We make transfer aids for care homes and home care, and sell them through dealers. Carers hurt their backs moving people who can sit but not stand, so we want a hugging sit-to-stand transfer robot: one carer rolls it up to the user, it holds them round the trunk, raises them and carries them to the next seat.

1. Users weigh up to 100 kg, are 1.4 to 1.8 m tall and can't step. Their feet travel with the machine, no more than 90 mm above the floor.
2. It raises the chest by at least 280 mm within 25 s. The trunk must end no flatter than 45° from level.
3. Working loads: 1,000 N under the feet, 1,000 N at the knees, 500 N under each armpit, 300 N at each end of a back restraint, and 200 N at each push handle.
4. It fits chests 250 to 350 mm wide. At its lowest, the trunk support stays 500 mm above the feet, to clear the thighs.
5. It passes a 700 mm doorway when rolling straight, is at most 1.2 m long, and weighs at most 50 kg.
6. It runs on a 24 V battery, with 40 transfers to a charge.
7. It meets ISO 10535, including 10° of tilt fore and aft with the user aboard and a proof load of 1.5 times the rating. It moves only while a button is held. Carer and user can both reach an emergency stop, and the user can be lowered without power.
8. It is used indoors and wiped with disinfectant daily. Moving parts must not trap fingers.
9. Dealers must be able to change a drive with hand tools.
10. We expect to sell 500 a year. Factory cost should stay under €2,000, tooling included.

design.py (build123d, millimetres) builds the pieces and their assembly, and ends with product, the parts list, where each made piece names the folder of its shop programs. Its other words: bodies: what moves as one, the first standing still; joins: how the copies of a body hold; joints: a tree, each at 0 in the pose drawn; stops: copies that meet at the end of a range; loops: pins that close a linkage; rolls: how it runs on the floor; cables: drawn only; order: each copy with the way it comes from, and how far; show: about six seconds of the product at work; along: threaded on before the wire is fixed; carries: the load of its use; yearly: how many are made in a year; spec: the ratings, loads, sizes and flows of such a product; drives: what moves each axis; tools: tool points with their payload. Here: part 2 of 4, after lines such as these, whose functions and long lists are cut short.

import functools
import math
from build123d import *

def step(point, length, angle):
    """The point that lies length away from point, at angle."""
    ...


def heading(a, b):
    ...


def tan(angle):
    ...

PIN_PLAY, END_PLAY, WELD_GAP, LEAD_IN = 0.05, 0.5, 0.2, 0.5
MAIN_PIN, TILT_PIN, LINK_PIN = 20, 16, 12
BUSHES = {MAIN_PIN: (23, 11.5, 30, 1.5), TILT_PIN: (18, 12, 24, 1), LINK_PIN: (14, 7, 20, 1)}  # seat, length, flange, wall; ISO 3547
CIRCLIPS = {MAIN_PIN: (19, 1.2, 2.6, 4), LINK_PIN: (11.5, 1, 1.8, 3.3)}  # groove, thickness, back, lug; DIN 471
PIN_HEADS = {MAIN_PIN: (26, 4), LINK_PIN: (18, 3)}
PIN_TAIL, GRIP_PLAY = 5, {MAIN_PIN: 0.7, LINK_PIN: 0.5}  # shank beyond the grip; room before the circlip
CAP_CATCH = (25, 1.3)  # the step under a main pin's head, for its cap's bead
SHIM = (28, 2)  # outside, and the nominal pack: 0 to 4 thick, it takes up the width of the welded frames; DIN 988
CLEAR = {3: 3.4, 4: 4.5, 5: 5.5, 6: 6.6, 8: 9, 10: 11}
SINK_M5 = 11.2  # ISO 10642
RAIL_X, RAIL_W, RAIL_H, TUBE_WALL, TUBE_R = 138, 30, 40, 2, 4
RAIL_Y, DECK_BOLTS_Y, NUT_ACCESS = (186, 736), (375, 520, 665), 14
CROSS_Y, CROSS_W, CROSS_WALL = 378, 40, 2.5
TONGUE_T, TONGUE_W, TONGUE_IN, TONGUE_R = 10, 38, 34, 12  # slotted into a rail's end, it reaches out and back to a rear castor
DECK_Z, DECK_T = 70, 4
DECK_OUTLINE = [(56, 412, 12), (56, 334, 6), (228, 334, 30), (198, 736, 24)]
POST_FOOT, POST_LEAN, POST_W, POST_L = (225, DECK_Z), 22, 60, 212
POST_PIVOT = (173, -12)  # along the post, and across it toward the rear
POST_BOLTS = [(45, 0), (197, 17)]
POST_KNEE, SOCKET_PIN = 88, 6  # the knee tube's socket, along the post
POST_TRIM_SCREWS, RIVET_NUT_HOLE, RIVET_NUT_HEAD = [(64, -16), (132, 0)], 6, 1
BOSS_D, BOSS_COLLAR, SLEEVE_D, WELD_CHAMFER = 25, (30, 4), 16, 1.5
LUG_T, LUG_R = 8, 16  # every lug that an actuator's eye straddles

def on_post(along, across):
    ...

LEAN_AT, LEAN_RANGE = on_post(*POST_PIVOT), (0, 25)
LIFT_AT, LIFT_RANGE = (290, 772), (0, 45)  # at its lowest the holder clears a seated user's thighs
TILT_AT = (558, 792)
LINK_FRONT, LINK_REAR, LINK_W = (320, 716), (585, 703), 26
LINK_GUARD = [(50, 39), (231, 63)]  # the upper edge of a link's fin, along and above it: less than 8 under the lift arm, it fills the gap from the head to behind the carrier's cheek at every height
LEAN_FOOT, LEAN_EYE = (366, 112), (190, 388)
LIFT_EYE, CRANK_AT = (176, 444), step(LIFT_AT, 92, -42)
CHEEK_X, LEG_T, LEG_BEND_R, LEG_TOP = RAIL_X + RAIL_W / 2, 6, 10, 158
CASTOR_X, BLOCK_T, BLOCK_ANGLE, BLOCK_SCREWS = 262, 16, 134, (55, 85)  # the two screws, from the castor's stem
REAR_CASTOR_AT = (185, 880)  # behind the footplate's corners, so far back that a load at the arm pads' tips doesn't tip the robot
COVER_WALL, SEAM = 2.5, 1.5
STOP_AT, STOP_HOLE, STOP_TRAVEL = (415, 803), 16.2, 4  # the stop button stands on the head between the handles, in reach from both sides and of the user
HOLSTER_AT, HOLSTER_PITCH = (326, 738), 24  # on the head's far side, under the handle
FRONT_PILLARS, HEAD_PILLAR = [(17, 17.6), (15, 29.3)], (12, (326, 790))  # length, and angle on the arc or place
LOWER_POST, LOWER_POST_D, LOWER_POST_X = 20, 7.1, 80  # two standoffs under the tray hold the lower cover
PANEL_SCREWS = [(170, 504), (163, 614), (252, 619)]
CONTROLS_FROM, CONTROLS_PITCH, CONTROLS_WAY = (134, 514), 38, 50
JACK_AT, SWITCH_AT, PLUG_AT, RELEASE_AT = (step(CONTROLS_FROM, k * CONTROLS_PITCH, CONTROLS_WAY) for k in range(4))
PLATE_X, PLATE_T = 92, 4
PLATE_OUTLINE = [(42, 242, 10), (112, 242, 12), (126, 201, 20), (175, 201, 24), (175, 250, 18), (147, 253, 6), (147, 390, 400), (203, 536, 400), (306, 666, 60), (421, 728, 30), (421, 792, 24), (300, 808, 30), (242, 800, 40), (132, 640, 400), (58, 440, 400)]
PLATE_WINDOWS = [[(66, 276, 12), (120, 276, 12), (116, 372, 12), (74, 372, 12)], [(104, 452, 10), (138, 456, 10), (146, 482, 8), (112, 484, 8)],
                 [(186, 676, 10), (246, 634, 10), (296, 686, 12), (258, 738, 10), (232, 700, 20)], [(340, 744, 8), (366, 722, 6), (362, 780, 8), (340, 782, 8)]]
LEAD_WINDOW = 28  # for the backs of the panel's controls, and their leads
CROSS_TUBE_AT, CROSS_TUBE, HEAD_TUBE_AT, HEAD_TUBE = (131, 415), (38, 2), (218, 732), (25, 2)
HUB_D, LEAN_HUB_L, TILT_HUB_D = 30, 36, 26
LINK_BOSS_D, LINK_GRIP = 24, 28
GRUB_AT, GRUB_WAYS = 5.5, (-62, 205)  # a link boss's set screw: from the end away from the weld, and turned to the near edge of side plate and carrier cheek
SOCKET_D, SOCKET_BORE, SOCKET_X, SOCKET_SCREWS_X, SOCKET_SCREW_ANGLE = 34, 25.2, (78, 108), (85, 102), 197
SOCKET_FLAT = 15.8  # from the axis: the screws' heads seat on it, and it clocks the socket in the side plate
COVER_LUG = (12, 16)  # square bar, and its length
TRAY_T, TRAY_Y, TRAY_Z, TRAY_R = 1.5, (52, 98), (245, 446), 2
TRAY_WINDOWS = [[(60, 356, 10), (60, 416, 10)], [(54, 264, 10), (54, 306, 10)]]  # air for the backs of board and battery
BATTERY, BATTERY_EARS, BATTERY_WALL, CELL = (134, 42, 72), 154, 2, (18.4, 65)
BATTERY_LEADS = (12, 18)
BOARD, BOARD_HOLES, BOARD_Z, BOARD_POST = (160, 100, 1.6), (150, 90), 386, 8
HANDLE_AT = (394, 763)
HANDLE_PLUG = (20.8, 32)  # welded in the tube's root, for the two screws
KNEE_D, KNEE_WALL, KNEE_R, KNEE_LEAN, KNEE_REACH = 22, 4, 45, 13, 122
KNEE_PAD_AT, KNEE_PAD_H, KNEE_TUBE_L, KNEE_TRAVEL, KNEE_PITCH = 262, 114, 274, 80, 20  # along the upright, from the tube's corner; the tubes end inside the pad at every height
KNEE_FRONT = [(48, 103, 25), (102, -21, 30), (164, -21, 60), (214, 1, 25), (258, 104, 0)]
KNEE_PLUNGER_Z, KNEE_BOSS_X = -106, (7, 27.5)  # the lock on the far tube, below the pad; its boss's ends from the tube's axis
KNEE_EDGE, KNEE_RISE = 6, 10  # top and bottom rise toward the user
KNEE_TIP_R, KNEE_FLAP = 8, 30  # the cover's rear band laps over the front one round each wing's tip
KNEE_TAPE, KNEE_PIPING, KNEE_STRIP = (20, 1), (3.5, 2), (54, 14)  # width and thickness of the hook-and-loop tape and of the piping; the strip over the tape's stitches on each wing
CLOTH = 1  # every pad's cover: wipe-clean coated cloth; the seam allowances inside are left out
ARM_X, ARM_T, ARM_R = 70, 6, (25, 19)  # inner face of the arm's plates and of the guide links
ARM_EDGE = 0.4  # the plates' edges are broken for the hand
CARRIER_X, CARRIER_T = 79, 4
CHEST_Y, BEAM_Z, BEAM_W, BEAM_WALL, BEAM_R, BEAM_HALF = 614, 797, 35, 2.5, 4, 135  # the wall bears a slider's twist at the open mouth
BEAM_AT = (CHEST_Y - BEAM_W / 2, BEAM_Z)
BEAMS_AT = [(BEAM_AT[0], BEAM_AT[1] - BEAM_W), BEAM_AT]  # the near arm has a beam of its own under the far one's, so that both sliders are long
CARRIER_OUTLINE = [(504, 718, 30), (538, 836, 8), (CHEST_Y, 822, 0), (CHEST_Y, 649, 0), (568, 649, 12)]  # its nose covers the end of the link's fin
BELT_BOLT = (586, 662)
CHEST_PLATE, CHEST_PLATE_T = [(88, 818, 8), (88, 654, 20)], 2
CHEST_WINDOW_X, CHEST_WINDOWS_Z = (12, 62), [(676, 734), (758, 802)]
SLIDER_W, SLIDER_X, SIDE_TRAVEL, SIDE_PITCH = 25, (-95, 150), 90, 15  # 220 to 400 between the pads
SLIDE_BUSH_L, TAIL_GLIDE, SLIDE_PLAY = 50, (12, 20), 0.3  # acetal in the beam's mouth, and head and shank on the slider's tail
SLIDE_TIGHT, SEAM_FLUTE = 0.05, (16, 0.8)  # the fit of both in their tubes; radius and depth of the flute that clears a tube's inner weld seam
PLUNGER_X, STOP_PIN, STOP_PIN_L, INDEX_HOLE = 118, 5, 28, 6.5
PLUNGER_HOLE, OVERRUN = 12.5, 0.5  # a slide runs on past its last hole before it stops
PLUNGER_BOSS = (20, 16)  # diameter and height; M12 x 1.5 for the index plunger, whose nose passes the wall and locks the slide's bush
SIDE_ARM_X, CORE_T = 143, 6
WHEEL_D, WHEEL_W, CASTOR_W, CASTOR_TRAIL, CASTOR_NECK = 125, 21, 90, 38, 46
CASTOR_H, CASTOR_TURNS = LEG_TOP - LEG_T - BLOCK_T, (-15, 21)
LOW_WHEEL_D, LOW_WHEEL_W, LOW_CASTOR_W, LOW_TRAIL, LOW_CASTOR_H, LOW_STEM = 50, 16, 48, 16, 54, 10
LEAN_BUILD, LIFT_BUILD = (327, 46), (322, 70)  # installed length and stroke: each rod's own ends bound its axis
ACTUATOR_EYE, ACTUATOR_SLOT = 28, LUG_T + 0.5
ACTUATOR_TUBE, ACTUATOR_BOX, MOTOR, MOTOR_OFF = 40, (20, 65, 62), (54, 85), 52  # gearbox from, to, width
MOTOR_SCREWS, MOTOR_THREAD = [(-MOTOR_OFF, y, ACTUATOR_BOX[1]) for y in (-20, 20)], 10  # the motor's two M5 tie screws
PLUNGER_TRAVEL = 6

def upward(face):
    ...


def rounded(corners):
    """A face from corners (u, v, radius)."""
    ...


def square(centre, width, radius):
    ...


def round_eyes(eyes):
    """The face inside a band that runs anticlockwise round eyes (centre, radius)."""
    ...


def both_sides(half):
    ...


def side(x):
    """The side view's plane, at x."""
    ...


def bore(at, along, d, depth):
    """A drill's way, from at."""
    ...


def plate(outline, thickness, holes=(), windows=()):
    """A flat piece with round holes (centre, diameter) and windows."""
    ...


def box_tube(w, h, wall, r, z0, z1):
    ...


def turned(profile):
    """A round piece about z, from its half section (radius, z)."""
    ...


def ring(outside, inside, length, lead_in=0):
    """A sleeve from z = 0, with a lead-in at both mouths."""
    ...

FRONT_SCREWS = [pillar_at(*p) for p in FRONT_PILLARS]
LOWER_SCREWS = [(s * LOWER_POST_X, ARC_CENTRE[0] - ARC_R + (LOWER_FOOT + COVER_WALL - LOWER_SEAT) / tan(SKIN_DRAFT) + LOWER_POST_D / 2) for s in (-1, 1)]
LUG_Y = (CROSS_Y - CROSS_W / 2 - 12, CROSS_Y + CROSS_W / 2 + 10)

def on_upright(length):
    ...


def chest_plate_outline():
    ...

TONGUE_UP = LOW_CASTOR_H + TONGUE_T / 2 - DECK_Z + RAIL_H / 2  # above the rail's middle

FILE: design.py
TONGUE_ROOT = RAIL_Y[1] - TONGUE_IN


def make_rail():
    with BuildPart() as rail:
        add(box_tube(RAIL_W, RAIL_H, TUBE_WALL, TUBE_R, 0, RAIL_Y[1] - RAIL_Y[0]))
        add([bore((0, 0, y - RAIL_Y[0]), (0, way, 0), d, RAIL_H) for y in DECK_BOLTS_Y for way, d in ((1, CLEAR[5]), (-1, NUT_ACCESS))], mode=Mode.SUBTRACT)
        with BuildSketch(side(0)):
            with Locations((TONGUE_UP, RAIL_Y[1] - RAIL_Y[0])):
                SlotCenterToCenter(2 * TONGUE_IN, TONGUE_T + WELD_GAP, rotation=90)
        extrude(amount=RAIL_W, both=True, mode=Mode.SUBTRACT)
    return rail.part


def make_castor_tongue():
    """The right one, in plan; the left one is turned over."""
    inner, outer, root = RAIL_X - TONGUE_W / 2 + 2, RAIL_X + TONGUE_W / 2 - 2, TONGUE_ROOT + 2
    return plate(round_eyes([((inner, root), 2), ((outer, root), 2), (REAR_CASTOR_AT, TONGUE_R), ((inner, RAIL_Y[1] + 2), 2)]), TONGUE_T, [(REAR_CASTOR_AT, 10)])


CROSS_HALF = RAIL_X - RAIL_W / 2
POST_HOLES = [(POST_PIVOT, BOSS_D + WELD_GAP), *((b, SLEEVE_D + WELD_GAP) for b in POST_BOLTS), ((POST_KNEE, 0), SOCKET_PIN), *((s, RIVET_NUT_HOLE) for s in POST_TRIM_SCREWS)]


def make_base_beam():
    return box_tube(CROSS_W, CROSS_W, CROSS_WALL, 2 * CROSS_WALL, -CROSS_HALF, CROSS_HALF)


def make_post():
    with BuildPart() as post:
        add(box_tube(RAIL_W, POST_W, TUBE_WALL, TUBE_R, -POST_W, POST_L))
        split(bisect_by=Plane((0, 0, 0), z_dir=(0, tan(POST_LEAN), 1)))
        add([bore((-RAIL_W, across, along), (1, 0, 0), d, 2 * RAIL_W) for (along, across), d in POST_HOLES], mode=Mode.SUBTRACT)
        add(bore((0, -POST_W, POST_KNEE), (0, 1, 0), KNEE_D + WELD_GAP, 2 * POST_W), mode=Mode.SUBTRACT)
    return post.part


def base_lug_outline():
    (front, rear), half, low, top = LUG_Y, CROSS_W / 2 + WELD_GAP / 2, DECK_Z - CROSS_W + 8, DECK_Z + WELD_GAP / 2
    with BuildSketch() as outline:
        add(round_eyes([((front + 4, low + 4), 4), ((rear - 4, low + 4), 4), ((rear - 4, top), 4), (LEAN_FOOT, LUG_R), ((front + 4, top + 6), 4)]))
        with Locations((CROSS_Y, top)):
            Rectangle(2 * half, 2 * CROSS_W, align=(Align.CENTER, Align.MAX), mode=Mode.SUBTRACT)
    return upward(outline.face())


def make_base_lug():
    return plate(base_lug_outline(), LUG_T, [(LEAN_FOOT, BUSHES[LINK_PIN][0])])


PIVOT_BOSS_L = RAIL_W + BOSS_COLLAR[1]


def pivot_boss_outside():
    return [(BOSS_COLLAR[0] / 2, 0), (BOSS_COLLAR[0] / 2, BOSS_COLLAR[1]), (BOSS_D / 2, BOSS_COLLAR[1]), (BOSS_D / 2, PIVOT_BOSS_L - LEAD_IN), (BOSS_D / 2 - LEAD_IN, PIVOT_BOSS_L)]


def make_pivot_boss():
    r = MAIN_PIN / 2
    return turned([*pivot_boss_outside(), (r + LEAD_IN, PIVOT_BOSS_L), (r, PIVOT_BOSS_L - LEAD_IN), (r, LEAD_IN), (r + LEAD_IN, 0)])


def make_bolt_sleeve():
    r, c = SLEEVE_D / 2, WELD_CHAMFER
    return turned([(5, 0), (r - c, 0), (r, c), (r, RAIL_W - c), (r - c, RAIL_W), (5, RAIL_W)])


DECK_BOLTS = [(s * RAIL_X, y) for s in (-1, 1) for y in DECK_BOLTS_Y]


def deck_outline():
    return rounded(both_sides(DECK_OUTLINE))


def make_deck():
    with BuildPart() as deck:
        add(plate(deck_outline(), DECK_T))
        with Locations([(*p, DECK_T) for p in DECK_BOLTS]):
            CounterSinkHole(CLEAR[5] / 2, SINK_M5 / 2, DECK_T, 90)
    return deck.part


# ---------------------------------------------------------------- column frame
PILLAR_HOLES = [*FRONT_SCREWS, HEAD_PILLAR[1], *PANEL_SCREWS]
PLATE_SEATS = [(LEAN_AT, HUB_D), (CROSS_TUBE_AT, CROSS_TUBE[0]), (HEAD_TUBE_AT, HEAD_TUBE[0]), (LINK_FRONT, LINK_BOSS_D)]
FRAME_HALF = PLATE_X + PLATE_T


def lead_window(by=0):
    return round_eyes([(p, LEAD_WINDOW / 2 + by) for p in (RELEASE_AT, JACK_AT)])


def socket_section(by=0):
    """A handle socket's outside, with its flat toward +x."""
    with BuildSketch() as section:
        Circle(SOCKET_D / 2 + by)
        with Locations((SOCKET_FLAT + by, 0)):
            Rectangle(SOCKET_D, SOCKET_D, align=(Align.MIN, Align.CENTER), mode=Mode.SUBTRACT)
    return section.face()


def make_side_plate():
    with BuildSketch() as windows:
        add([*map(rounded, PLATE_WINDOWS), lead_window()])
        with Locations(HANDLE_AT):
            add(socket_section(WELD_GAP / 2), rotation=SOCKET_SCREW_ANGLE)
    return plate(rounded(PLATE_OUTLINE), PLATE_T, [*((p, d + WELD_GAP) for p, d in PLATE_SEATS), (LIFT_AT, MAIN_PIN), *((p, 4) for p in PILLAR_HOLES)], windows.faces())


def make_cross_tube():
    return ring(CROSS_TUBE[0], CROSS_TUBE[0] - 2 * CROSS_TUBE[1], 2 * FRAME_HALF)


def make_head_tube():
    return ring(HEAD_TUBE[0], HEAD_TUBE[0] - 2 * HEAD_TUBE[1], 2 * FRAME_HALF)


def column_lug_outline():
    return round_eyes([(CROSS_TUBE_AT, CROSS_TUBE[0] / 2 + 9), (LEAN_EYE, LUG_R), (LIFT_EYE, LUG_R)])


def make_column_lug():
    return plate(column_lug_outline(), LUG_T, [(CROSS_TUBE_AT, CROSS_TUBE[0] + WELD_GAP), *((eye, BUSHES[LINK_PIN][0]) for eye in (LEAN_EYE, LIFT_EYE))])


LEAN_HUB_X = CHEEK_X - PIVOT_BOSS_L - SHIM[1] - END_PLAY - BUSHES[MAIN_PIN][3]  # its outer end
LINK_BOSS_X = ARM_X + BUSHES[LINK_PIN][1]  # its inner end
LINK_BOSS_L = LINK_GRIP - BUSHES[LINK_PIN][1]


def make_lean_hub():
    return ring(HUB_D, BUSHES[MAIN_PIN][0], LEAN_HUB_L, LEAD_IN)


def make_link_boss():
    with BuildPart() as boss:
        add(ring(LINK_BOSS_D, LINK_PIN, LINK_BOSS_L, LEAD_IN))
        add(bore((0, 0, GRUB_AT), (1, 0, 0), 5, LINK_BOSS_D), mode=Mode.SUBTRACT)  # a set screw keeps the pin from turning
    return boss.part


SOCKET_SCREWS = [x - SOCKET_X[0] for x in SOCKET_SCREWS_X]


def make_handle_socket():
    """Two screws come in at +x and draw the handle against that wall."""
    with BuildPart() as socket:
        add(ring(SOCKET_D, SOCKET_BORE, SOCKET_X[1] - SOCKET_X[0], LEAD_IN))
        extrude(socket_section(), SOCKET_X[1] - SOCKET_X[0], mode=Mode.INTERSECT)
        add([bore((0, 0, z), (1, 0, 0), CLEAR[6], SOCKET_D) for z in SOCKET_SCREWS], mode=Mode.SUBTRACT)
    return socket.part


def make_handle_plug():
    d, length = HANDLE_PLUG
    with BuildPart() as plug:
        add(turned([(0, 0), (d / 2, 0), (d / 2, length - LEAD_IN), (d / 2 - LEAD_IN, length), (0, length)]))
        add([bore((-d, 0, z), (1, 0, 0), 6, 2 * d) for z in SOCKET_SCREWS], mode=Mode.SUBTRACT)
    return plug.part


def make_cover_lug():
    with BuildPart() as lug:
        Box(COVER_LUG[0], COVER_LUG[0], COVER_LUG[1], align=(Align.CENTER, Align.CENTER, Align.MAX))
        Hole(2)
    return lug.part


TRAY_HALF = PLATE_X - WELD_GAP
BATTERY_Z = TRAY_Z[0] + TRAY_T + BATTERY[2] / 2
BATTERY_SCREWS = [(s * BATTERY_EARS / 2, BATTERY_Z) for s in (-1, 1)]
BOARD_SCREWS = [(u * BOARD_HOLES[0] / 2, BOARD_Z + v * BOARD_HOLES[1] / 2) for u in (-1, 0, 1) for v in (-1, 1)]
TRAY_HOLES = [*((p, 5.4) for p in BATTERY_SCREWS), *((p, 4.2) for p in BOARD_SCREWS)]  # for self-clinching nuts and standoffs
TRAY_FACE = TRAY_Y[1] - TRAY_T


def make_tray():
    (y0, y1), (z0, z1), t = TRAY_Y, TRAY_Z, TRAY_T
    with BuildPart() as tray:
        with BuildSketch(side(0)):
            add(rounded([(y0, z0, 0), (y1, z0, TRAY_R + t), (y1, z1, 0), (y1 - t, z1, 0), (y1 - t, z0 + t, TRAY_R), (y0, z0 + t, 0)]))
        extrude(amount=TRAY_HALF, both=True)
        add([bore((x, y1, z), (0, -1, 0), d, t) for (x, z), d in TRAY_HOLES], mode=Mode.SUBTRACT)
        add([bore((*p, z0), (0, 0, 1), LOWER_POST_D, t) for p in LOWER_SCREWS], mode=Mode.SUBTRACT)
        with BuildSketch(Plane.XZ.offset(-y1)):
            add([rounded(both_sides(window)) for window in TRAY_WINDOWS])
        extrude(amount=t, mode=Mode.SUBTRACT)
    return tray.part


def make_board():
    return plate(rounded(both_sides([(BOARD[0] / 2, -BOARD[1] / 2, 3), (BOARD[0] / 2, BOARD[1] / 2, 3)])), BOARD[2], [((x, z - BOARD_Z), 3.2) for x, z in BOARD_SCREWS])


# ---------------------------------------------------------------- lift arm, guide links and carrier
LIFT_HUB_HALF = PLATE_X - END_PLAY - BUSHES[MAIN_PIN][3]
TILT_HUB_HALF = CARRIER_X - END_PLAY - BUSHES[TILT_PIN][3]
ARM_HOLES = [(LIFT_AT, HUB_D + WELD_GAP), (TILT_AT, TILT_HUB_D + WELD_GAP)]
LINK_L = math.dist(LINK_FRONT, LINK_REAR)


def arm_outline():
    return round_eyes([(LIFT_AT, ARM_R[0]), (TILT_AT, ARM_R[1])])


def make_arm_plate():
    with BuildPart() as arm:
        add(plate(arm_outline(), ARM_T, ARM_HOLES))
        chamfer([edge for face in arm.faces().filter_by(Plane.XY) for edge in face.outer_wire().edges()], ARM_EDGE)
    return arm.part


def make_lift_hub():
    return ring(HUB_D, BUSHES[MAIN_PIN][0], 2 * LIFT_HUB_HALF, LEAD_IN)


def make_tilt_hub():
    return ring(TILT_HUB_D, BUSHES[TILT_PIN][0], 2 * TILT_HUB_HALF, LEAD_IN)


def crank_outline():
    return round_eyes([(LIFT_AT, ARM_R[0] + 1), (CRANK_AT, LUG_R)])


def make_crank():
    return plate(crank_outline(), LUG_T, [ARM_HOLES[0], (CRANK_AT, BUSHES[LINK_PIN][0])])


def link_outline():
    (front, low), (rear, high) = LINK_GUARD
    with BuildSketch() as outline:
        add(round_eyes([((0, 0), LINK_W / 2), ((LINK_L, 0), LINK_W / 2)]))
        add(rounded([(front, 0, 0), (rear, 0, 0), (rear, high, 4), (front, low, 4)]))
        fillet([v for v in outline.vertices() if 0 < v.X < LINK_L and abs(v.Y - LINK_W / 2) < 0.01 and front - 1 < v.X < rear + 1], 10)
    return upward(outline.face())


def make_guide_link():
    return plate(link_outline(), ARM_T, [((x, 0), BUSHES[LINK_PIN][0]) for x in (0, LINK_L)])


CARRIER_HOLES = [(LINK_REAR, LINK_BOSS_D + WELD_GAP), (BELT_BOLT, CLEAR[8])]


def carrier_outline():
    with BuildSketch() as outline:
        add(rounded(CARRIER_OUTLINE))
        with Locations((CHEST_Y, BEAM_AT[1] - BEAM_W / 2)):
            RectangleRounded(2 * BEAM_W + WELD_GAP, 2 * BEAM_W + WELD_GAP, BEAM_R, mode=Mode.SUBTRACT)
    return upward(outline.face())


def make_carrier_cheek():
    return plate(carrier_outline(), CARRIER_T, [*CARRIER_HOLES, (TILT_AT, TILT_PIN)])


def chest_windows():
    inner, outer = CHEST_WINDOW_X
    return [rounded([(s * x, z, 12) for x, z in ((inner, low), (outer, low), (outer, high), (inner, high))]) for s in (-1, 1) for low, high in CHEST_WINDOWS_Z]


def make_chest_plate():
    return plate(chest_plate_outline(), CHEST_PLATE_T, windows=chest_windows())


def make_beam():
    """z runs across the robot toward the mouth, and x points to the rear, where the tube's weld seam lies."""
    with BuildPart() as beam:
        add(box_tube(BEAM_W, BEAM_W, BEAM_WALL, BEAM_R, -BEAM_HALF, BEAM_HALF))
        add(bore((0, 0, PLUNGER_X), (-1, 0, 0), PLUNGER_HOLE, BEAM_W), mode=Mode.SUBTRACT)
    return beam.part


SIDE_INDEX = [PLUNGER_X - t for t in range(0, SIDE_TRAVEL + 1, SIDE_PITCH)]
SIDE_STOP_X = BEAM_HALF - SLIDE_BUSH_L - SIDE_TRAVEL - OVERRUN - STOP_PIN / 2  # the pin meets the bush's inner end
SLIDE_SEAT, SLIDE_FLANGE = BEAM_W - 2 * BEAM_WALL + SLIDE_TIGHT, SIDE_ARM_X - CORE_T / 2 - OVERRUN - BEAM_HALF
GLIDE_HEAD, GLIDE_SHANK = BEAM_W - 2 * BEAM_WALL - SLIDE_PLAY, SLIDER_W - 2 * TUBE_WALL + SLIDE_TIGHT
SLIDE_R, GLIDE_SHANK_R, GLIDE_BORE = 2, 3, 16
GLIDE_PIN_AT = TAIL_GLIDE[1] / 2  # from the slider's tail: a spring pin holds the glide
SLIDER_PINS = (SIDE_STOP_X, SLIDER_X[0] + GLIDE_PIN_AT)


def make_slider():
    with BuildPart() as slider:
        add(box_tube(SLIDER_W, SLIDER_W, TUBE_WALL, TUBE_R - 1, *SLIDER_X))
        add([bore((0, 0, z), (-1, 0, 0), INDEX_HOLE, SLIDER_W) for z in SIDE_INDEX], mode=Mode.SUBTRACT)
        add([bore((0, -SLIDER_W, z), (0, 1, 0), STOP_PIN, 2 * SLIDER_W) for z in SLIDER_PINS], mode=Mode.SUBTRACT)
    return slider.part


def fluted(width, radius, flutes):
    """A rounded square with flutes for a tube's weld seam, the first toward +x."""
    with BuildSketch() as section:
        RectangleRounded(width, width, radius)
        with PolarLocations(width / 2 + SEAM_FLUTE[0] - SEAM_FLUTE[1], flutes):
            Circle(SEAM_FLUTE[0], mode=Mode.SUBTRACT)
    return upward(section.face())


def slide_seat():
    return fluted(SLIDE_SEAT, SLIDE_R, 1)


def make_slide_bush():
    """In a beam's mouth at z = 0; its flange stops the closing arm."""
    with BuildPart() as piece:
        extrude(slide_seat(), -SLIDE_BUSH_L)
        chamfer(piece.edges().group_by(Axis.Z)[0], LEAD_IN)
        with BuildSketch():
            RectangleRounded(BEAM_W, BEAM_W, BEAM_R)
        extrude(amount=SLIDE_FLANGE)
        extrude(square((0, 0), SLIDER_W + SLIDE_PLAY, SLIDE_R), SLIDE_BUSH_L, both=True, mode=Mode.SUBTRACT)
        chamfer(piece.faces().sort_by(Axis.Z)[-1].inner_wires()[0].edges(), LEAD_IN)
        add(bore((0, 0, PLUNGER_X - BEAM_HALF), (-1, 0, 0), PLUNGER_HOLE, BEAM_W), mode=Mode.SUBTRACT)
    return piece.part


def glide_head():
    return fluted(GLIDE_HEAD, SLIDE_R, 4)


def glide_shank():
    return fluted(GLIDE_SHANK, GLIDE_SHANK_R, 4)


def make_tail_glide():
    """Its head stands on z = 0 and runs on its corners, clear of the beam's weld seam."""
    head, shank = TAIL_GLIDE
    with BuildPart() as glide:
        extrude(glide_shank(), -shank)
        chamfer(glide.edges().group_by(Axis.Z)[0], LEAD_IN)
        Hole(GLIDE_BORE / 2)
        extrude(glide_head(), head)
        add(bore((0, -SLIDER_W, -GLIDE_PIN_AT), (0, 1, 0), STOP_PIN, 2 * SLIDER_W), mode=Mode.SUBTRACT)
    return glide.part


def make_plunger_boss():
    return ring(PLUNGER_BOSS[0], 12, PLUNGER_BOSS[1])


# ---------------------------------------------------------------- pins: z = 0 under the head, the shank toward -z
LEAN_GRIP = CHEEK_X + LEG_T - (LEAN_HUB_X - LEAN_HUB_L - BUSHES[MAIN_PIN][3] - SHIM[1])


def pin_profile(d, grip):
    (head, high), (groove, thick, *_), r = PIN_HEADS[d], CIRCLIPS[d], (d - PIN_PLAY) / 2
    near, end = -grip - GRIP_PLAY[d], -grip - PIN_TAIL
    under = [(head / 2, CAP_CATCH[1]), (CAP_CATCH[0] / 2, CAP_CATCH[1]), (CAP_CATCH[0] / 2, 0)] if d == MAIN_PIN else [(head / 2, 0)]
    return [(head / 2 - LEAD_IN, high), (head / 2, high - LEAD_IN), *under, (r, 0), (r, near), (groove / 2, near), (groove / 2, near - thick - 0.1), (r, near - thick - 0.1), (r, end + LEAD_IN), (r - LEAD_IN, end)]


def headed_pin(d, grip):
    profile = pin_profile(d, grip)
    return turned([(0, profile[0][1]), *profile, (0, profile[-1][1])])


def make_lean_pin():
    return headed_pin(MAIN_PIN, LEAN_GRIP)


def make_link_pin():
    return headed_pin(LINK_PIN, LINK_GRIP)


TILT_PIN_HALF, END_THREAD, END_DRILL = CARRIER_X + CARRIER_T, 18, 24


def tapped_pin(d, half):
    """About its middle; an M8 screw and a washer, tight on each end, keep it in its two plates."""
    r, core = (d - PIN_PLAY) / 2, 6.8 / 2
    end = [(r, -LEAD_IN), (r - LEAD_IN, 0), (4, 0), (4, -END_THREAD), (core, -END_THREAD), (core, -END_DRILL), (0, -END_DRILL - core / tan(70))]
    return turned([(x, half + z) for x, z in end] + [(x, -half - z) for x, z in end[::-1]])


def make_lift_pin():
    return tapped_pin(MAIN_PIN, FRAME_HALF)


def make_tilt_pin():
    return tapped_pin(TILT_PIN, TILT_PIN_HALF)


# ---------------------------------------------------------------- standard parts
UP, DOWN = (Align.CENTER, Align.CENTER, Align.MIN), (Align.CENTER, Align.CENTER, Align.MAX)
HEADS = {"ISO7380": {3: (5.7, 1.65), 4: (7.6, 2.2), 8: (14, 4.4)}, "ISO4762": {4: (7, 4), 6: (10, 6)}}
NUTS = {4: (7, 5), 5: (8, 6.2)}  # ISO 10511
PLUG_SQUEEZE = 0.06  # a side; the ribs of plugs and caps stand 0.5 further out as sold, and are drawn as bent
BUSH_SQUEEZE = 0.025  # a side, in an H7 seat
KEYS = {3: 2, 4: 2.5, 5: 3, 6: 5, 8: 5}


def hexagon(flats, z0, z1):
    with BuildPart() as prism:
        with BuildSketch(Plane.XY.offset(z0)):
            RegularPolygon(flats / 2, 6, major_radius=False)
        extrude(amount=z1 - z0)
    return prism.part


@functools.cache
def screw(standard, d, length):
    shank = [(0, -length), (0.4 * d, -length), (d / 2, 0.1 * d - length)]
    if standard == "ISO10642":
        top, head = 0, [(d / 2, (d - SINK_M5) / 2), (SINK_M5 / 2, 0), (0, 0)]
    else:
        across, top = HEADS[standard][d]
        crown = [(across / 2, 0.15 * top), (0.45 * across, 0.4 * top), (0.2 * across + 0.1 * d, top)] if standard == "ISO7380" else [(across / 2, 0.9 * top), (0.45 * across, top)]
        head = [(d / 2, 0), (across / 2, 0), *crown, (0, top)]
    with BuildPart() as piece:
        add(turned(shank + head))
        add(hexagon(KEYS[d], top - 0.35 * d, top), mode=Mode.SUBTRACT)
    return piece.part


def make_set_screw():
    with BuildPart() as grub:
        add(turned([(0, 0), (2.1, 0), (2.5, -0.4), (2.5, -5.25), (1.75, -6), (0, -6)]))
        add(hexagon(2.5, -2, 0), mode=Mode.SUBTRACT)
    return grub.part


def make_leg_bolt():
    with BuildPart() as bolt:
        add(hexagon(16, 0, 6.4))
        Cylinder(5, 25, align=DOWN)
    return bolt.part


def lock_nut(d):
    flats, high = NUTS[d]
    with BuildPart() as nut:
        add(hexagon(flats, 0, 0.7 * high))
        Cylinder(0.46 * flats, high, align=UP)
        Hole(d / 2)
    return nut.part


def pillar(length):
    with BuildPart() as piece:
        add(hexagon(7, 0, length))
        Cylinder(2, 8, align=DOWN)
        with Locations((0, 0, length)):
            Cylinder(2, 8, align=DOWN, mode=Mode.SUBTRACT)
    return piece.part


def bush(d):
    seat, length, flange, wall = BUSHES[d]
    return turned([(d / 2, wall - length), (seat / 2 - 0.2, wall - length), (seat / 2 + BUSH_SQUEEZE, wall - length + 0.6), (seat / 2 + BUSH_SQUEEZE, 0), (flange / 2, 0), (flange / 2, wall), (d / 2 + wall / 2, wall), (d / 2, wall / 2)])


def make_lug_bush():
    inside, outside = LINK_PIN / 2, BUSHES[LINK_PIN][0] / 2 + BUSH_SQUEEZE
    return turned([(inside, 0), (outside - 0.2, 0), (outside, 0.6), (outside, LUG_T - 0.6), (outside - 0.2, LUG_T), (inside, LUG_T)])


def circlip(d):
    groove, thick, back, lug = CIRCLIPS[d]
    with BuildPart() as clip:
        with BuildSketch():
            with Locations((0, 0.2 * back)):
                Circle(groove / 2 + 0.8 * back)
            Rectangle(3 * lug, groove, align=(Align.CENTER, Align.MAX))
            Circle(groove / 2 + lug, mode=Mode.INTERSECT)
            Circle(groove / 2, mode=Mode.SUBTRACT)
            Rectangle(lug, groove, align=(Align.CENTER, Align.MAX), mode=Mode.SUBTRACT)
            with Locations([(x, -math.sqrt((groove + lug) ** 2 / 4 - lug**2)) for x in (-lug, lug)]):
                Circle(lug / 4, mode=Mode.SUBTRACT)  # for the pliers
        extrude(amount=thick)
    return clip.part

def make_rivet_nut():
    """As set: its neck has folded to a collar behind the tube's wall."""
    r, wall = RIVET_NUT_HOLE / 2, -TUBE_WALL
    return turned([(2.35, RIVET_NUT_HEAD), (4.5, RIVET_NUT_HEAD), (4.5, 0), (r, 0), (r, wall), (4, wall), (4, wall - 1.2), (r - 0.05, wall - 1.2), (r - 0.05, -8), (2, -8), (2, -3.5), (2.35, -3.5)])


def make_edge_strip():
    """It lines the window through which the controls' leads pass."""
    skin, lip = 0.8, 2.5
    with BuildPart() as strip:
        with BuildSketch(Plane.XY.offset(-skin)):
            add(lead_window(lip))
            add(lead_window(-skin), mode=Mode.SUBTRACT)
        extrude(amount=PLATE_T + 2 * skin)
        with BuildSketch():
            add(lead_window(lip))
            add(lead_window(), mode=Mode.SUBTRACT)
        extrude(amount=PLATE_T, mode=Mode.SUBTRACT)
    return strip.part


def spring_pin(d, length):
    """As squeezed in its hole; free, it is 0.4 to 0.7 larger."""
    with BuildPart() as pin:
        add(turned([(0.3 * d, 0), (0.42 * d, 0), (d / 2, -0.2 * d), (d / 2, 0.2 * d - length), (0.42 * d, -length), (0.3 * d, -length)]))
        Box(0.12 * d, d, 3 * length, align=(Align.CENTER, Align.MAX, Align.CENTER), mode=Mode.SUBTRACT)
    return pin.part


def dome_cap(d, high):
    with BuildPart() as cap:
        Cylinder(d / 2, high, align=UP)
        fillet(cap.edges().sort_by(Axis.Z)[-1], 0.45 * d)
    return cap.part


def make_pivot_cap():
    head, bead, high = PIN_HEADS[MAIN_PIN][0] / 2 + 0.05, CAP_CATCH[0] / 2, CAP_CATCH[1]
    with BuildPart() as cap:
        add(dome_cap(30, 21))
        add(turned([(0, 0), (head + 0.1, 0), (bead, high - 0.5), (bead, high), (head, high), (head, 9), (0, 9)]), mode=Mode.SUBTRACT)
    return cap.part


def make_bolt_cap():
    with BuildPart() as cap:
        add(dome_cap(22, 17))
        add(hexagon(16 - PLUG_SQUEEZE, 0, 8), mode=Mode.SUBTRACT)
    return cap.part


PLUG_RIBS = (3, 6, 9)


def tube_plug(w, h, r, wall=TUBE_WALL):
    rib = wall - PLUG_SQUEEZE
    with BuildPart() as plug:
        with BuildSketch():
            RectangleRounded(w, h, r)
        extrude(amount=4)
        fillet(plug.edges().group_by(Axis.Z)[-1], 2)
        add(box_tube(w - 2 * wall - 2.4, h - 2 * wall - 2.4, 1.5, 2, -10, 0))
        add([box_tube(w - 2 * rib, h - 2 * rib, 2, r - wall + 1.2, -z, 1 - z) for z in PLUG_RIBS])
    return plug.part


def round_plug(across, bore_d):
    r = bore_d / 2 + PLUG_SQUEEZE
    ribs = [p for z in PLUG_RIBS for p in ((r - 1, 1 - z), (r, 1 - z), (r, -z), (r - 1, -z))]
    return turned([(0, 4), (across / 2 - 3, 3.5), (across / 2, 2), (across / 2, 0), (r - 1, 0), *ribs, (r - 1, -10), (r - 2.5, -10), (r - 2.5, 0), (0, 0)])


def grommet(hole, inside, flange, lip):
    """z = 0 on the cover's outside."""
    a, b, c, low = inside / 2, hole / 2, flange / 2, -COVER_WALL
    return turned([(a, lip), (c - 1, lip), (c, 0), (b, 0), (b, low), (b + 1.5, low), (b, low - 1.5), (a, low - 1.5)])


# ---------------------------------------------------------------- castors: the seat at z = 0, the wheels trail toward +x
AXLE = (CASTOR_TRAIL, 0, WHEEL_D / 2 - CASTOR_H)
STEM_L, COLLAR_H, PEDAL_AT = 15, 24, (CASTOR_TRAIL + 46, 0, AXLE[2] + 28)
HOOD_R, HOOD_HALF = WHEEL_D / 2 - 3, CASTOR_W / 2 - WHEEL_W - 0.5


def make_castor_stem():
    r = CASTOR_NECK / 2
    return turned([(0, STEM_L), (5, STEM_L), (6, STEM_L - 1), (6, 0), (r - 1, 0), (r - 1, -COLLAR_H), (8, -COLLAR_H), (8, -60), (0, -60)])


def make_castor_body():
    with BuildPart() as body:
        with Locations(Location(AXLE, (90, 0, 0))):
            Cylinder(HOOD_R, 2 * HOOD_HALF)
        fillet(body.edges().filter_by(GeomType.CIRCLE), 3)
        with Locations((0, 0, -COLLAR_H)):
            Cylinder(CASTOR_NECK / 2, 64, align=DOWN)
            Cylinder(CASTOR_NECK / 2 - 0.5, COLLAR_H, align=UP, mode=Mode.SUBTRACT)
        with Locations((0, 0, AXLE[2] - 30)):
            Box(300, 100, 60, align=DOWN, mode=Mode.SUBTRACT)
        with Locations(Location(AXLE, (90, 0, 0))):
            Cylinder(5, CASTOR_W - 12)
        Cylinder(8.05, 60.2, align=DOWN, mode=Mode.SUBTRACT)
        with Locations(PEDAL_AT):
            Box(38, 30.6, 60, mode=Mode.SUBTRACT)
        with Locations(Location(PEDAL_AT, (90, 0, 0))):
            Cylinder(3, 34)
    return body.part


def make_castor_pedal():
    x, _, z = PEDAL_AT
    with BuildPart() as pedal:
        with BuildSketch(Plane.XZ):
            add(round_eyes([((x, z), 9), ((x + 28, z - 14), 4), ((x + 5, z + 13), 8), ((x - 10, z + 23), 4)]))
            with Locations((x, z)):
                Circle(3.05, mode=Mode.SUBTRACT)
        extrude(amount=15, both=True)
        with BuildSketch(Plane((x + 22, 0, z - 15), z_dir=(0.2, 0, 1), x_dir=(1, 0, -0.2))):
            Ellipse(32, 42)
            Rectangle(80, 100, align=(Align.MIN, Align.CENTER), mode=Mode.INTERSECT)
        extrude(amount=5)
    return pedal.part


def make_castor_tyre():
    """z along the axle, from the castor's middle outward."""
    with BuildPart() as tyre:
        with BuildSketch(Plane.XZ):
            with Locations((WHEEL_D / 2, CASTOR_W / 2)):
                Rectangle(7, WHEEL_W, align=Align.MAX)
        revolve(axis=Axis.Z)
        fillet(tyre.edges().filter_by(GeomType.CIRCLE).group_by(SortBy.RADIUS)[-1], 5)
    return tyre.part


def make_castor_wheel():
    r, out, inner = WHEEL_D / 2 - 7, CASTOR_W / 2, CASTOR_W / 2 - WHEEL_W
    return turned([(5.05, inner), (r, inner), (r, out - 0.5), (r - 2, out), (23, out + 1.5), (22, out + 0.7), (0, out + 1.2), (0, out - 5.5), (5.05, out - 5.5)])


LOW_AXLE, LOW_SEAT, LOW_PIN = (LOW_TRAIL, 0, LOW_WHEEL_D / 2 - LOW_CASTOR_H), 3, 24


def make_low_castor_plate():
    with BuildPart() as mount:
        add(hexagon(19, -LOW_SEAT, 0))
        Cylinder(5, LOW_STEM, align=UP)
        chamfer(mount.edges().group_by(Axis.Z)[-1], 0.8)
        Cylinder(5, LOW_PIN, align=DOWN)
    return mount.part


def make_low_castor_body():
    gap = LOW_CASTOR_W - 2 * LOW_WHEEL_W - 0.6
    with BuildPart() as body:
        with BuildSketch(Plane.XZ):
            add(rounded([(-9, -LOW_SEAT, 0), (-9, -32, 8), (LOW_TRAIL + 12, -46, 14), (LOW_TRAIL + 12, -LOW_SEAT, 16)]))
        extrude(amount=gap / 2, both=True)
        with Locations(Location(LOW_AXLE, (90, 0, 0))):
            Cylinder(3, LOW_CASTOR_W - 8)
        Cylinder(5.05, LOW_PIN + 0.2, align=DOWN, mode=Mode.SUBTRACT)
    return body.part


def make_low_castor_wheel():
    r, out, inner = LOW_WHEEL_D / 2, LOW_CASTOR_W / 2, LOW_CASTOR_W / 2 - LOW_WHEEL_W
    with BuildPart() as wheel:
        add(turned([(3.05, inner), (r, inner), (r, out), (r - 7, out), (r - 7, out - 1.5), (0, out - 1.5), (0, out - 3.8), (3.05, out - 3.8)]))
        fillet(wheel.edges().filter_by(GeomType.CIRCLE).group_by(SortBy.RADIUS)[-1], 2.5)
    return wheel.part


# ---------------------------------------------------------------- actuator: the rear pin at the origin along y, the rod toward +z, the motor at -x
def eye_ways(z, deep):
    """The pin's hole at z, and the slot for a lug."""
    with BuildPart() as ways:
        with Locations((0, 0, z)):
            Box(2 * ACTUATOR_EYE, ACTUATOR_SLOT, 2 * deep)
            Cylinder(LINK_PIN / 2 + 0.05, 2 * ACTUATOR_EYE, rotation=(90, 0, 0))
    return ways.part


def actuator_housing(installed, release):
    """The release cable comes in on the side y = release."""
    low, high, wide = ACTUATOR_BOX
    top = installed - 36
    with BuildPart() as housing:
        with BuildSketch(Plane.XY.offset(low)):
            with Locations((-MOTOR_OFF / 2, 0)):
                SlotCenterToCenter(MOTOR_OFF, wide)
        extrude(amount=high - low)
        fillet(housing.edges().group_by(Axis.Z)[0] + housing.edges().group_by(Axis.Z)[-1], 4)
        Box(ACTUATOR_EYE, ACTUATOR_EYE, low, align=UP)
        Cylinder(ACTUATOR_EYE / 2, ACTUATOR_EYE, rotation=(90, 0, 0))
        add(eye_ways(0, low), mode=Mode.SUBTRACT)
        with Locations((0, 0, high)):
            Cylinder(ACTUATOR_TUBE / 2, top - high, align=UP)
        with Locations((0, 0, top)):
            Cylinder(ACTUATOR_TUBE / 2 + 1.5, 14, align=DOWN)  # end cap with wiper and guide bush
        with Locations(Location((-MOTOR_OFF, wide / 2 - 1, (low + high) / 2), (-90, 0, 0))):
            Cylinder(6, 9, align=UP)  # cable gland
        add(bore((0, 0, (low + high) / 2), (0, release, 0), 10, wide / 2 + 8))
        with Locations((0, 0, top)):
            Cylinder(ACTUATOR_EYE / 2 + 0.05, top - high + 1, align=DOWN, mode=Mode.SUBTRACT)
        with Locations(MOTOR_SCREWS):
            Cylinder(2.5, MOTOR_THREAD + 2, align=DOWN, mode=Mode.SUBTRACT)
    return housing.part


def make_actuator_motor():
    with BuildPart() as motor:
        with Locations((-MOTOR_OFF, 0, ACTUATOR_BOX[1])):
            Cylinder(MOTOR[0] / 2, MOTOR[1], align=UP)
        fillet(motor.edges().group_by(Axis.Z)[-1], 5)
        with Locations(MOTOR_SCREWS):
            Cylinder(2.5, MOTOR_THREAD, align=DOWN)
    return motor.part


def actuator_rod(installed):
    r = ACTUATOR_EYE / 2
    with BuildPart() as rod:
        with Locations((0, 0, ACTUATOR_BOX[1])):
            Cylinder(r, installed + r - ACTUATOR_BOX[1], align=UP)
        chamfer(rod.edges().group_by(Axis.Z)[-1], 2)
        add(eye_ways(installed, 35), mode=Mode.SUBTRACT)
    return rod.part


def make_release_body():
    """z = 0 on the panel's outside; both cables leave its far end."""
    return turned([(0, -34), (6, -34), (6, 0), (9, 0), (9, 2), (8, 3), (3.05, 3), (3.05, -24), (0, -24)])


def make_release_knob():
    with BuildPart() as knob:
        add(turned([(0, -23), (3, -23), (3, 3), (5, 3), (5, 18), (12.5, 22), (12.5, 30), (0, 30)]))
        fillet(knob.edges().group_by(Axis.Z)[-1], 4)
        Cylinder(4, 33, align=UP)  # the thumb button that unlocks it
    return knob.part


# ---------------------------------------------------------------- index plunger M12 x 1.5: its hexagon seats at z = 0
def make_plunger_body():
    with BuildPart() as body:
        Cylinder(6, 20, align=DOWN)
        chamfer(body.edges().group_by(Axis.Z)[0], 0.9)
        add(hexagon(14, 0, 7))
        Hole(3.03)
    return body.part


def make_plunger_pin():
    tip = -20 - PLUNGER_TRAVEL
    with BuildPart() as pin:
        with BuildSketch(Plane.XZ):
            with BuildLine():
                neck = Spline((7.8, 7.3), (11.8, 20.5), tangents=((-0.1, 1), (1, 0.9)))
                rim = ThreePointArc(neck @ 1, (12.5, 23), (11.6, 25.5))
                crown = Spline(rim @ 1, (0, 31.3), tangents=((-0.6, 0.5), (-1, 0)))
                Polyline(crown @ 1, (0, tip), (2.5, tip), (2.98, tip + 0.5), (2.98, 7.3), neck @ 0)
            make_face()
        revolve(axis=Axis.Z)
    return pin.part


# ---------------------------------------------------------------- back belt: its bolt at the origin, x to the rear on the right side and to the front on the left, y up, z away from the cheek
BELT_W, BELT_T, BELT_OUT, BELT_END = 38, 1.2, 68, 32  # the loose belt is drawn in its clip: its middle from the cheek, and where the tongue's grip begins
REEL, BELT_BOSS, BELT_THREAD = (52, 54, 58), (22, 4), 14  # the reel holds a coil of 45; its boss keeps it off the link boss's weld
BUCKLE, BUCKLE_AT = (70, 44, 26), (50, 105)  # beside the user's waist


def make_belt_reel():
    with BuildPart() as reel:
        with Locations((-2, -3, BELT_BOSS[1])):
            Box(*REEL, align=UP)
        fillet(reel.edges().filter_by(Axis.Y), 14)
        fillet(reel.edges().group_by(Axis.Y)[0], 8)
        Cylinder(BELT_BOSS[0] / 2, BELT_BOSS[1], align=UP)
        Cylinder(4, BELT_THREAD, align=UP, mode=Mode.SUBTRACT)
    return reel.part


def make_belt_clip():
    """A pocket on the reel's front, open at the top: it keeps the loose tongue off the user's thighs."""
    face, start, long, wall = REEL[0] / 2 - 2, BELT_END + 4, 18, 3
    root, high, low, near, far = 24, 4, -14.3, BELT_OUT - 5.3, BELT_OUT + 5.3
    with BuildPart() as clip:
        with BuildSketch(side(face)):
            add(rounded([(low - wall, root, 0), (high, root, 0), (high, near, 0), (low - wall, near, 0)]))
        extrude(amount=start - face)
        with BuildSketch(side(start)):
            add(rounded([(low - wall, root, 0), (high, root, 0), (high, near, 0), (low, near, 0), (low, far, 0), (-6, far, 1), (-6, far + wall, 1), (low - wall, far + wall, 2)]))
        extrude(amount=long)
    return clip.part


def make_belt_webbing():
    """It turns to the front as it leaves the reel."""
    mouth, half = BELT_BOSS[1] + REEL[2], BELT_T / 2
    with BuildPart() as belt:
        with BuildSketch(Plane.XZ.offset(-20)):
            add(rounded([(-half, mouth, 0), (half, mouth, 0), (half, BELT_OUT - half, 0), (BELT_END, BELT_OUT - half, 0), (BELT_END, BELT_OUT + half, 0), (-half, BELT_OUT + half, 0)]))
        extrude(amount=BELT_W)
    return belt.part


def make_belt_loop():
    """The steel loop at the webbing's fold."""
    with BuildPart() as loop:
        with BuildSketch(Plane.XY.offset(BELT_OUT + BELT_T / 2)):
            with Locations((BELT_END - 7, 1)):
                RectangleRounded(14, BELT_W + 6, 6)
                RectangleRounded(7, BELT_W, 3, mode=Mode.SUBTRACT)
        extrude(amount=3)
        fillet(loop.edges().group_by(Axis.Z)[-1], 1.2)
    return loop.part


def make_belt_tongue_grip():
    end = BELT_END
    with BuildPart() as grip:
        with BuildSketch(Plane.XY.offset(BELT_OUT)):
            add(rounded([(end, -14, 3), (end + 40, -14, 6), (end + 40, 9, 6), (end, 9, 3)]))
        extrude(amount=5, both=True)
    return grip.part


def make_belt_tongue():
    end = BELT_END
    with BuildPart() as tongue:
        with BuildSketch(Plane.XY.offset(BELT_OUT)):
            add(rounded([(end + 34, -11, 0), (end + 82, -9, 5), (end + 82, 5, 5), (end + 34, 7, 0)]))
            add(rounded([(end + 54, -6, 1), (end + 74, -6, 1), (end + 74, 2, 1), (end + 54, 2, 1)]), mode=Mode.SUBTRACT)
        extrude(amount=1.5, both=True)
        add(make_belt_tongue_grip(), mode=Mode.SUBTRACT)
    return tongue.part


def make_belt_buckle():
    """On a stalk of steel cable that bends into the belt's line; the mouth faces the rear."""
    back, out = BUCKLE_AT
    with BuildPart() as buckle:
        with Locations((back, 0, out)):
            Box(*BUCKLE, align=(Align.MIN, Align.CENTER, Align.CENTER))
        fillet(buckle.edges(), 6)
        with Locations((back + BUCKLE[0], 0, out)):
            Box(100, 22, 4, mode=Mode.SUBTRACT)  # the tongue's mouth
        with BuildLine() as stalk:
            FilletPolyline((0, 0, BELT_THREAD), (0, 0, out), (back + 1, 0, out), radius=40)
        with BuildSketch(Plane.XY.offset(BELT_THREAD)):
            Circle(5)
        sweep(path=stalk.wire())
        Cylinder(BELT_BOSS[0] / 2, BELT_THREAD + 8, align=UP)
        Cylinder(4, BELT_THREAD, align=UP, mode=Mode.SUBTRACT)
    return buckle.part


# ---------------------------------------------------------------- electrics; z = 0 on the face that carries them
def make_battery_case():
    w, deep, high = BATTERY
    with BuildPart() as case:
        Box(w, high, deep, align=UP)
        fillet(case.edges(), 2 * BATTERY_WALL)
        with BuildSketch():
            RectangleRounded(BATTERY_EARS + 14, 20, 5)
            with GridLocations(BATTERY_EARS, 0, 2, 1):
                Circle(CLEAR[4] / 2, mode=Mode.SUBTRACT)
        extrude(amount=3)
        with Locations((0, 0, deep / 2)):
            Box(w - 2 * BATTERY_WALL, high - 2 * BATTERY_WALL, deep - 2 * BATTERY_WALL, mode=Mode.SUBTRACT)
        add([bore((x, 0, deep / 2), (0, 1, 0), 4, high) for x in BATTERY_LEADS], mode=Mode.SUBTRACT)
    return case.part


def make_battery_cells():
    """Seven pairs of 18650 cells under their protection board."""
    d, long = CELL
    floor = BATTERY_WALL - BATTERY[2] / 2
    with BuildPart() as cells:
        with BuildSketch(Plane((0, floor, BATTERY[1] / 2), x_dir=(1, 0, 0), z_dir=(0, 1, 0))) as rounds:
            with GridLocations(d + 0.1, d + 0.1, 7, 2):
                Circle(d / 2)
        extrude(rounds.sketch, long)
        with Locations((0, floor + long, BATTERY[1] / 2)):
            Box(6.6 * d, BATTERY[2] - 2 * BATTERY_WALL - long, 1.6 * d, align=(Align.CENTER, Align.MIN, Align.CENTER))
    return cells.part


def make_cable_clip():
    with BuildPart() as clip:
        Box(20, 12, 1.5, align=UP)
        with BuildSketch(Plane.XZ.offset(-2)):
            with Locations((0, 8)):
                RectangleRounded(18, 15, 4)
                RectangleRounded(15.6, 12.6, 2.8, mode=Mode.SUBTRACT)
        extrude(amount=4)
    return clip.part


def make_stop_body():
    return turned([(0, -14), (6, -14), (6.5, -13), (6.5, -12), (6, -12), (6, -9.5), (8, -9.5), (8, 0), (10, 0), (10, 4), (9, 5), (6.65, 5), (6.65, 0), (0, 0)])


def make_stop_head():
    with BuildPart() as head:
        with Locations((0, 0, 13)):
            Cylinder(15, 14, align=UP)
        fillet(head.edges().group_by(Axis.Z)[-1], 7)
        fillet(head.edges().group_by(Axis.Z)[0], 1.5)
        with Locations((0, 0, STOP_TRAVEL)):
            Cylinder(6.6, 10, align=UP)
    return head.part


def make_stop_nut():
    with BuildPart() as nut:
        with BuildSketch(Plane.XY.offset(-COVER_WALL)):
            Circle(10)
            with PolarLocations(10, 12):
                Circle(1, mode=Mode.SUBTRACT)
            Circle(8, mode=Mode.SUBTRACT)
        extrude(amount=-4)
    return nut.part


STOP_DEEP = 28


def make_stop_contacts():
    with BuildPart() as contacts:
        with Locations((0, 0, -9.5)):
            Box(20, 20, 6, align=DOWN)
        fillet(contacts.edges().filter_by(Axis.Z), 2)
        with Locations((0, 0, -STOP_DEEP)):
            with GridLocations(8.8, 0, 2, 1):
                Box(8.5, 17.8, 13, align=UP)
        add(turned([(0, -9.5), (6.05, -9.5), (6.05, -11.95), (6.55, -11.95), (6.55, -14.1), (0, -14.1)]), mode=Mode.SUBTRACT)  # it latches on the button's tail
    return contacts.part


def make_main_switch():
    with BuildPart() as switch:
        add(turned([(0, -17), (9.85, -17), (9.85, 0), (11.5, 0), (11.5, 1.2), (10.5, 2), (0, 2)]))
        with Locations(Location((0, 0, 1.5), (0, 10, 0))):
            Cylinder(8, 5)
        with BuildSketch(Plane.XZ):
            add(rounded(both_sides([(9.8, -COVER_WALL, 0), (10.7, -COVER_WALL - 0.2, 0), (9.8, -13, 0)])[::-1]))
        extrude(amount=2.5, both=True)  # sprung wings
        with Locations((3.5, 0, -17), (-3.5, 0, -17)):
            Box(0.8, 4.8, 8, align=DOWN)
    return switch.part


JACK_THREAD, JACK_FRONT, JACK_TAIL, JACK_BORE, JACK_PINS = 12, 9.5, 10, 9.6, 5.4
JACK_NUT_FLATS, JACK_NUT_T, JACK_NUT_Z = 14, 2, 2


def make_charge_socket():
    """Its flange lies on the panel's back, z = 0; the nut and the charger's plug screw on from +z."""
    with BuildPart() as socket:
        add(turned([(0, -JACK_TAIL), (3.2, -JACK_TAIL), (3.2, -6.5), (6, -6.5), (6, -2), (7.5, -2), (7.5, 0), (JACK_THREAD / 2, 0), (JACK_THREAD / 2, JACK_FRONT), (JACK_BORE / 2, JACK_FRONT), (JACK_BORE / 2, 1), (0, 1)]))
        with PolarLocations(JACK_PINS / 2, 2):
            Cylinder(0.5, JACK_FRONT - 2, align=UP)
        with Locations((0, JACK_BORE / 2, 1)):
            Box(2.2, 1.2, JACK_FRONT, align=UP, mode=Mode.SUBTRACT)  # the way of the plug's key
    return socket.part


def make_socket_nut():
    with BuildPart() as nut:
        with BuildSketch(Plane.XY.offset(JACK_NUT_Z)):
            RegularPolygon(JACK_NUT_FLATS / 2, 6, major_radius=False)
            Circle(JACK_THREAD / 2 + 0.04, mode=Mode.SUBTRACT)
        extrude(amount=JACK_NUT_T)
    return nut.part


def thin_nut(d, flats, high):
    with BuildPart() as nut:
        add(hexagon(flats, 0, high))
        Hole(d / 2)
    return nut.part


HANDSET, HANDSET_FOOT, CORD_D = (112, 44, 18), -49.5, 5  # x points up along the cover
COIL_AT, COIL_R, COIL_PITCH, COIL_TURNS = (142, 312, 640), 17, 5.5, 22  # the top of the lead's coil: 2.3 m of cord, which reach 2 m
PLUG_SEAT, PLUG_BEND, PLUG_ARM, PLUG_TAIL = 4, 21.5, 29, 19  # M12 A-coded, IEC 61076-2-101; the contacts are left out


def make_handset_socket():
    return turned([(0, -PLUG_TAIL), (4, -PLUG_TAIL), (4, -15), (8, -15), (8, 0), (10, 0), (10, PLUG_SEAT), (6, PLUG_SEAT), (6, -5), (4.2, -5), (4.2, 3.5), (0, 3.5)])


def make_handset_plug():
    """Screwed into its socket; the lead leaves toward +x."""
    with BuildPart() as plug:
        add(turned([(0, 4.5), (4.35, 4.5), (4.35, -4.1), (5, -4.1), (5, 9.6), (9.5, 9.6), (9.5, PLUG_BEND + 9.5), (0, PLUG_BEND + 9.5)]))
        fillet(plug.edges().group_by(Axis.Z)[-1], 1)
        add(bore((0, 0, PLUG_BEND), (1, 0, 0), 16, PLUG_ARM))
    return plug.part


def make_handset_plug_ring():
    return turned([(5.05, -4.5), (6, -4.5), (6, PLUG_SEAT), (10, PLUG_SEAT), (10, 9.5), (5.05, 9.5)])


def make_holster():
    _, wide, thick = HANDSET
    with BuildPart() as holster:
        with Locations((-20, 0, 0)):
            Box(64, wide + 5.6, thick + 8.6, align=UP)
        fillet(holster.edges().filter_by(Axis.X).group_by(Axis.Z)[-1], 6)
        with Locations((HANDSET_FOOT, 0, 5.5)):
            Box(80, wide + 0.6, thick + 0.6, align=(Align.MIN, Align.CENTER, Align.MIN), mode=Mode.SUBTRACT)
            Box(80, wide - 8, 20, align=(Align.MIN, Align.CENTER, Align.MIN), mode=Mode.SUBTRACT)
        with Locations((HANDSET_FOOT, 0, 3)):
            Box(80, wide - 8, 40, align=(Align.MIN, Align.CENTER, Align.MIN), mode=Mode.SUBTRACT)
        with Locations((HANDSET_FOOT, 0, 9)):
            Box(20, 2 * CORD_D, 40, align=UP, mode=Mode.SUBTRACT)  # the lead's way through the floor
        with GridLocations(0, HOLSTER_PITCH, 1, 2):
            Cylinder(CLEAR[4] / 2, 8, mode=Mode.SUBTRACT)
    return holster.part


def make_handset():
    long, wide, thick = HANDSET
    with BuildPart() as handset:
        with Locations((HANDSET_FOOT, 0, 5.8)):
            Box(long, wide, thick, align=(Align.MIN, Align.CENTER, Align.MIN))
        fillet(handset.edges(), 5)
        with Locations((30, 0, 5.8 + thick)):
            with GridLocations(22, 17, 2, 2):
                Cylinder(6.5, 2)  # up, down, forward, back
    return handset.part


# ---------------------------------------------------------------- places
SIDES = (-1, 1)  # the first copy of a pair is on the left of the robot's front, the second on the right
X, Y, Z = (1, 0, 0), (0, 1, 0), (0, 0, 1)


def across(x, at, way=1):
    """At x and the point at of the side view, with z pointing across the robot."""
    return Plane((x, *at), x_dir=Y, z_dir=(way, 0, 0)).location


def outward(x, at):
    return [across(s * x, at, s) for s in SIDES]


def inward(x, at):
    return [across(s * x, at, -s) for s in SIDES]


def flat_pair(x, thickness):
    return [side(-x - thickness).location, side(x).location]


def facing(at, way, x_dir=X):
    return Plane(at, x_dir=x_dir, z_dir=way).location


def toward(angle):
    return (0, *step((0, 0), 1, angle))


def on_panel(point):
    return facing((PANEL_X + COVER_WALL, *point), X, toward(CONTROLS_WAY - 90))


def actuator_place(eye, tip, motor_side):
    way = heading(eye, tip)
    return facing((0, *eye), toward(way), toward(way + motor_side * 90))


def on_wing(s):
    """On the cover of a knee wing, beside its flap and over the tape."""
    wing, tip = KNEE_FRONT[-2:]
    way = heading(wing, tip)
    (x, y), (u, v) = step(step(tip, -KNEE_FLAP - 4 - KNEE_STRIP[0] / 2, way), CLOTH, way - 90), step((0, 0), 1, way)
    return KNEE_PAD * facing((s * x, y, y * tan(KNEE_RISE) + KNEE_TAPE[0] - KNEE_STRIP[1] / 2), (s * v, -u, 0), (s * u, v, v * tan(KNEE_RISE)))


def spot(place, *point):
    return list((place * Pos(*point)).position)


def way_of(place, *way):
    return list((place * Pos(*way)).position - place.position)


def reach(eye, tip, pivot, angle):
    """An actuator's length when its tip has turned by angle about pivot."""
    return math.dist(eye, step(pivot, math.dist(pivot, tip), heading(pivot, tip) + angle))


FLIP = Rot(180, 0, 0)
PANEL_X, BEHIND_PANEL = FRAME_HALF + FRONT_PILLARS[0][0], Pos(0, 0, -COVER_WALL) * FLIP
ACTUATORS = [actuator_place(LEAN_EYE, LEAN_FOOT, 1), actuator_place(LIFT_EYE, CRANK_AT, -1)]
ACTUATOR_OUT = [math.dist(LEAN_EYE, LEAN_FOOT) - LEAN_BUILD[0], math.dist(LIFT_EYE, CRANK_AT) - LIFT_BUILD[0]]
ACTUATOR_PINS = (LEAN_EYE, LEAN_FOOT, LIFT_EYE, CRANK_AT)
CASTORS = [Location((s * CASTOR_X, 0, CASTOR_H), (0, 0, a)) for s, a in zip(SIDES, CASTOR_TURNS)]
LOW_CASTORS = [Pos(s * REAR_CASTOR_AT[0], REAR_CASTOR_AT[1], LOW_CASTOR_H) for s in SIDES]
LOW_BODIES = [c * Rot(0, 0, -90) for c in LOW_CASTORS]
WHEELS = [c * Location(AXLE, (s * 90, 0, 0)) for c in CASTORS for s in SIDES]
LOW_WHEELS = [c * Location(LOW_AXLE, (s * 90, 0, 0)) for c in LOW_BODIES for s in SIDES]
KNEE_PAD = Location((0, *on_upright(KNEE_PAD_AT)), (-KNEE_LEAN, 0, 0))
KNEE_TOP, KNEE_BOSS = KNEE_PAD * Location((0, 0, KNEE_PAD_H), (KNEE_RISE, 0, 0)), KNEE_PAD * across(RAIL_X, (0, KNEE_PLUNGER_Z))
SLIDES = [across(0, at, s) for at, s in zip(BEAMS_AT, SIDES)]
SIDE_ARMS = flat_pair(SIDE_ARM_X - CORE_T / 2, CORE_T)
PLUNGERS = [*(facing((s * PLUNGER_X, y - BEAM_W / 2, z), (0, -1, 0)) for (y, z), s in zip(BEAMS_AT, SIDES)), KNEE_BOSS * Pos(0, 0, KNEE_BOSS_X[1] - PLUNGER_BOSS[1])]
LEG_BOLTS = [p for b in POST_BOLTS for p in outward(CHEEK_X + LEG_T, on_post(*b))]
LINK_PINS = [*outward(ARM_X + LINK_GRIP, LINK_FRONT), *outward(ARM_X + LINK_GRIP, LINK_REAR), *(across(ACTUATOR_EYE / 2, p) for p in ACTUATOR_PINS)]
LEAN_PINS = outward(CHEEK_X + LEG_T, LEAN_AT)
LINK_BOSSES = [facing((s * x, *at), (s * way, 0, 0), toward(turn)) for (x, at, way), turn in zip(((LINK_BOSS_X, LINK_FRONT, 1), (LINK_BOSS_X + LINK_BOSS_L, LINK_REAR, -1)), GRUB_WAYS) for s in SIDES]
PIN_ENDS = outward(FRAME_HALF, LIFT_AT) + outward(TILT_PIN_HALF, TILT_AT)
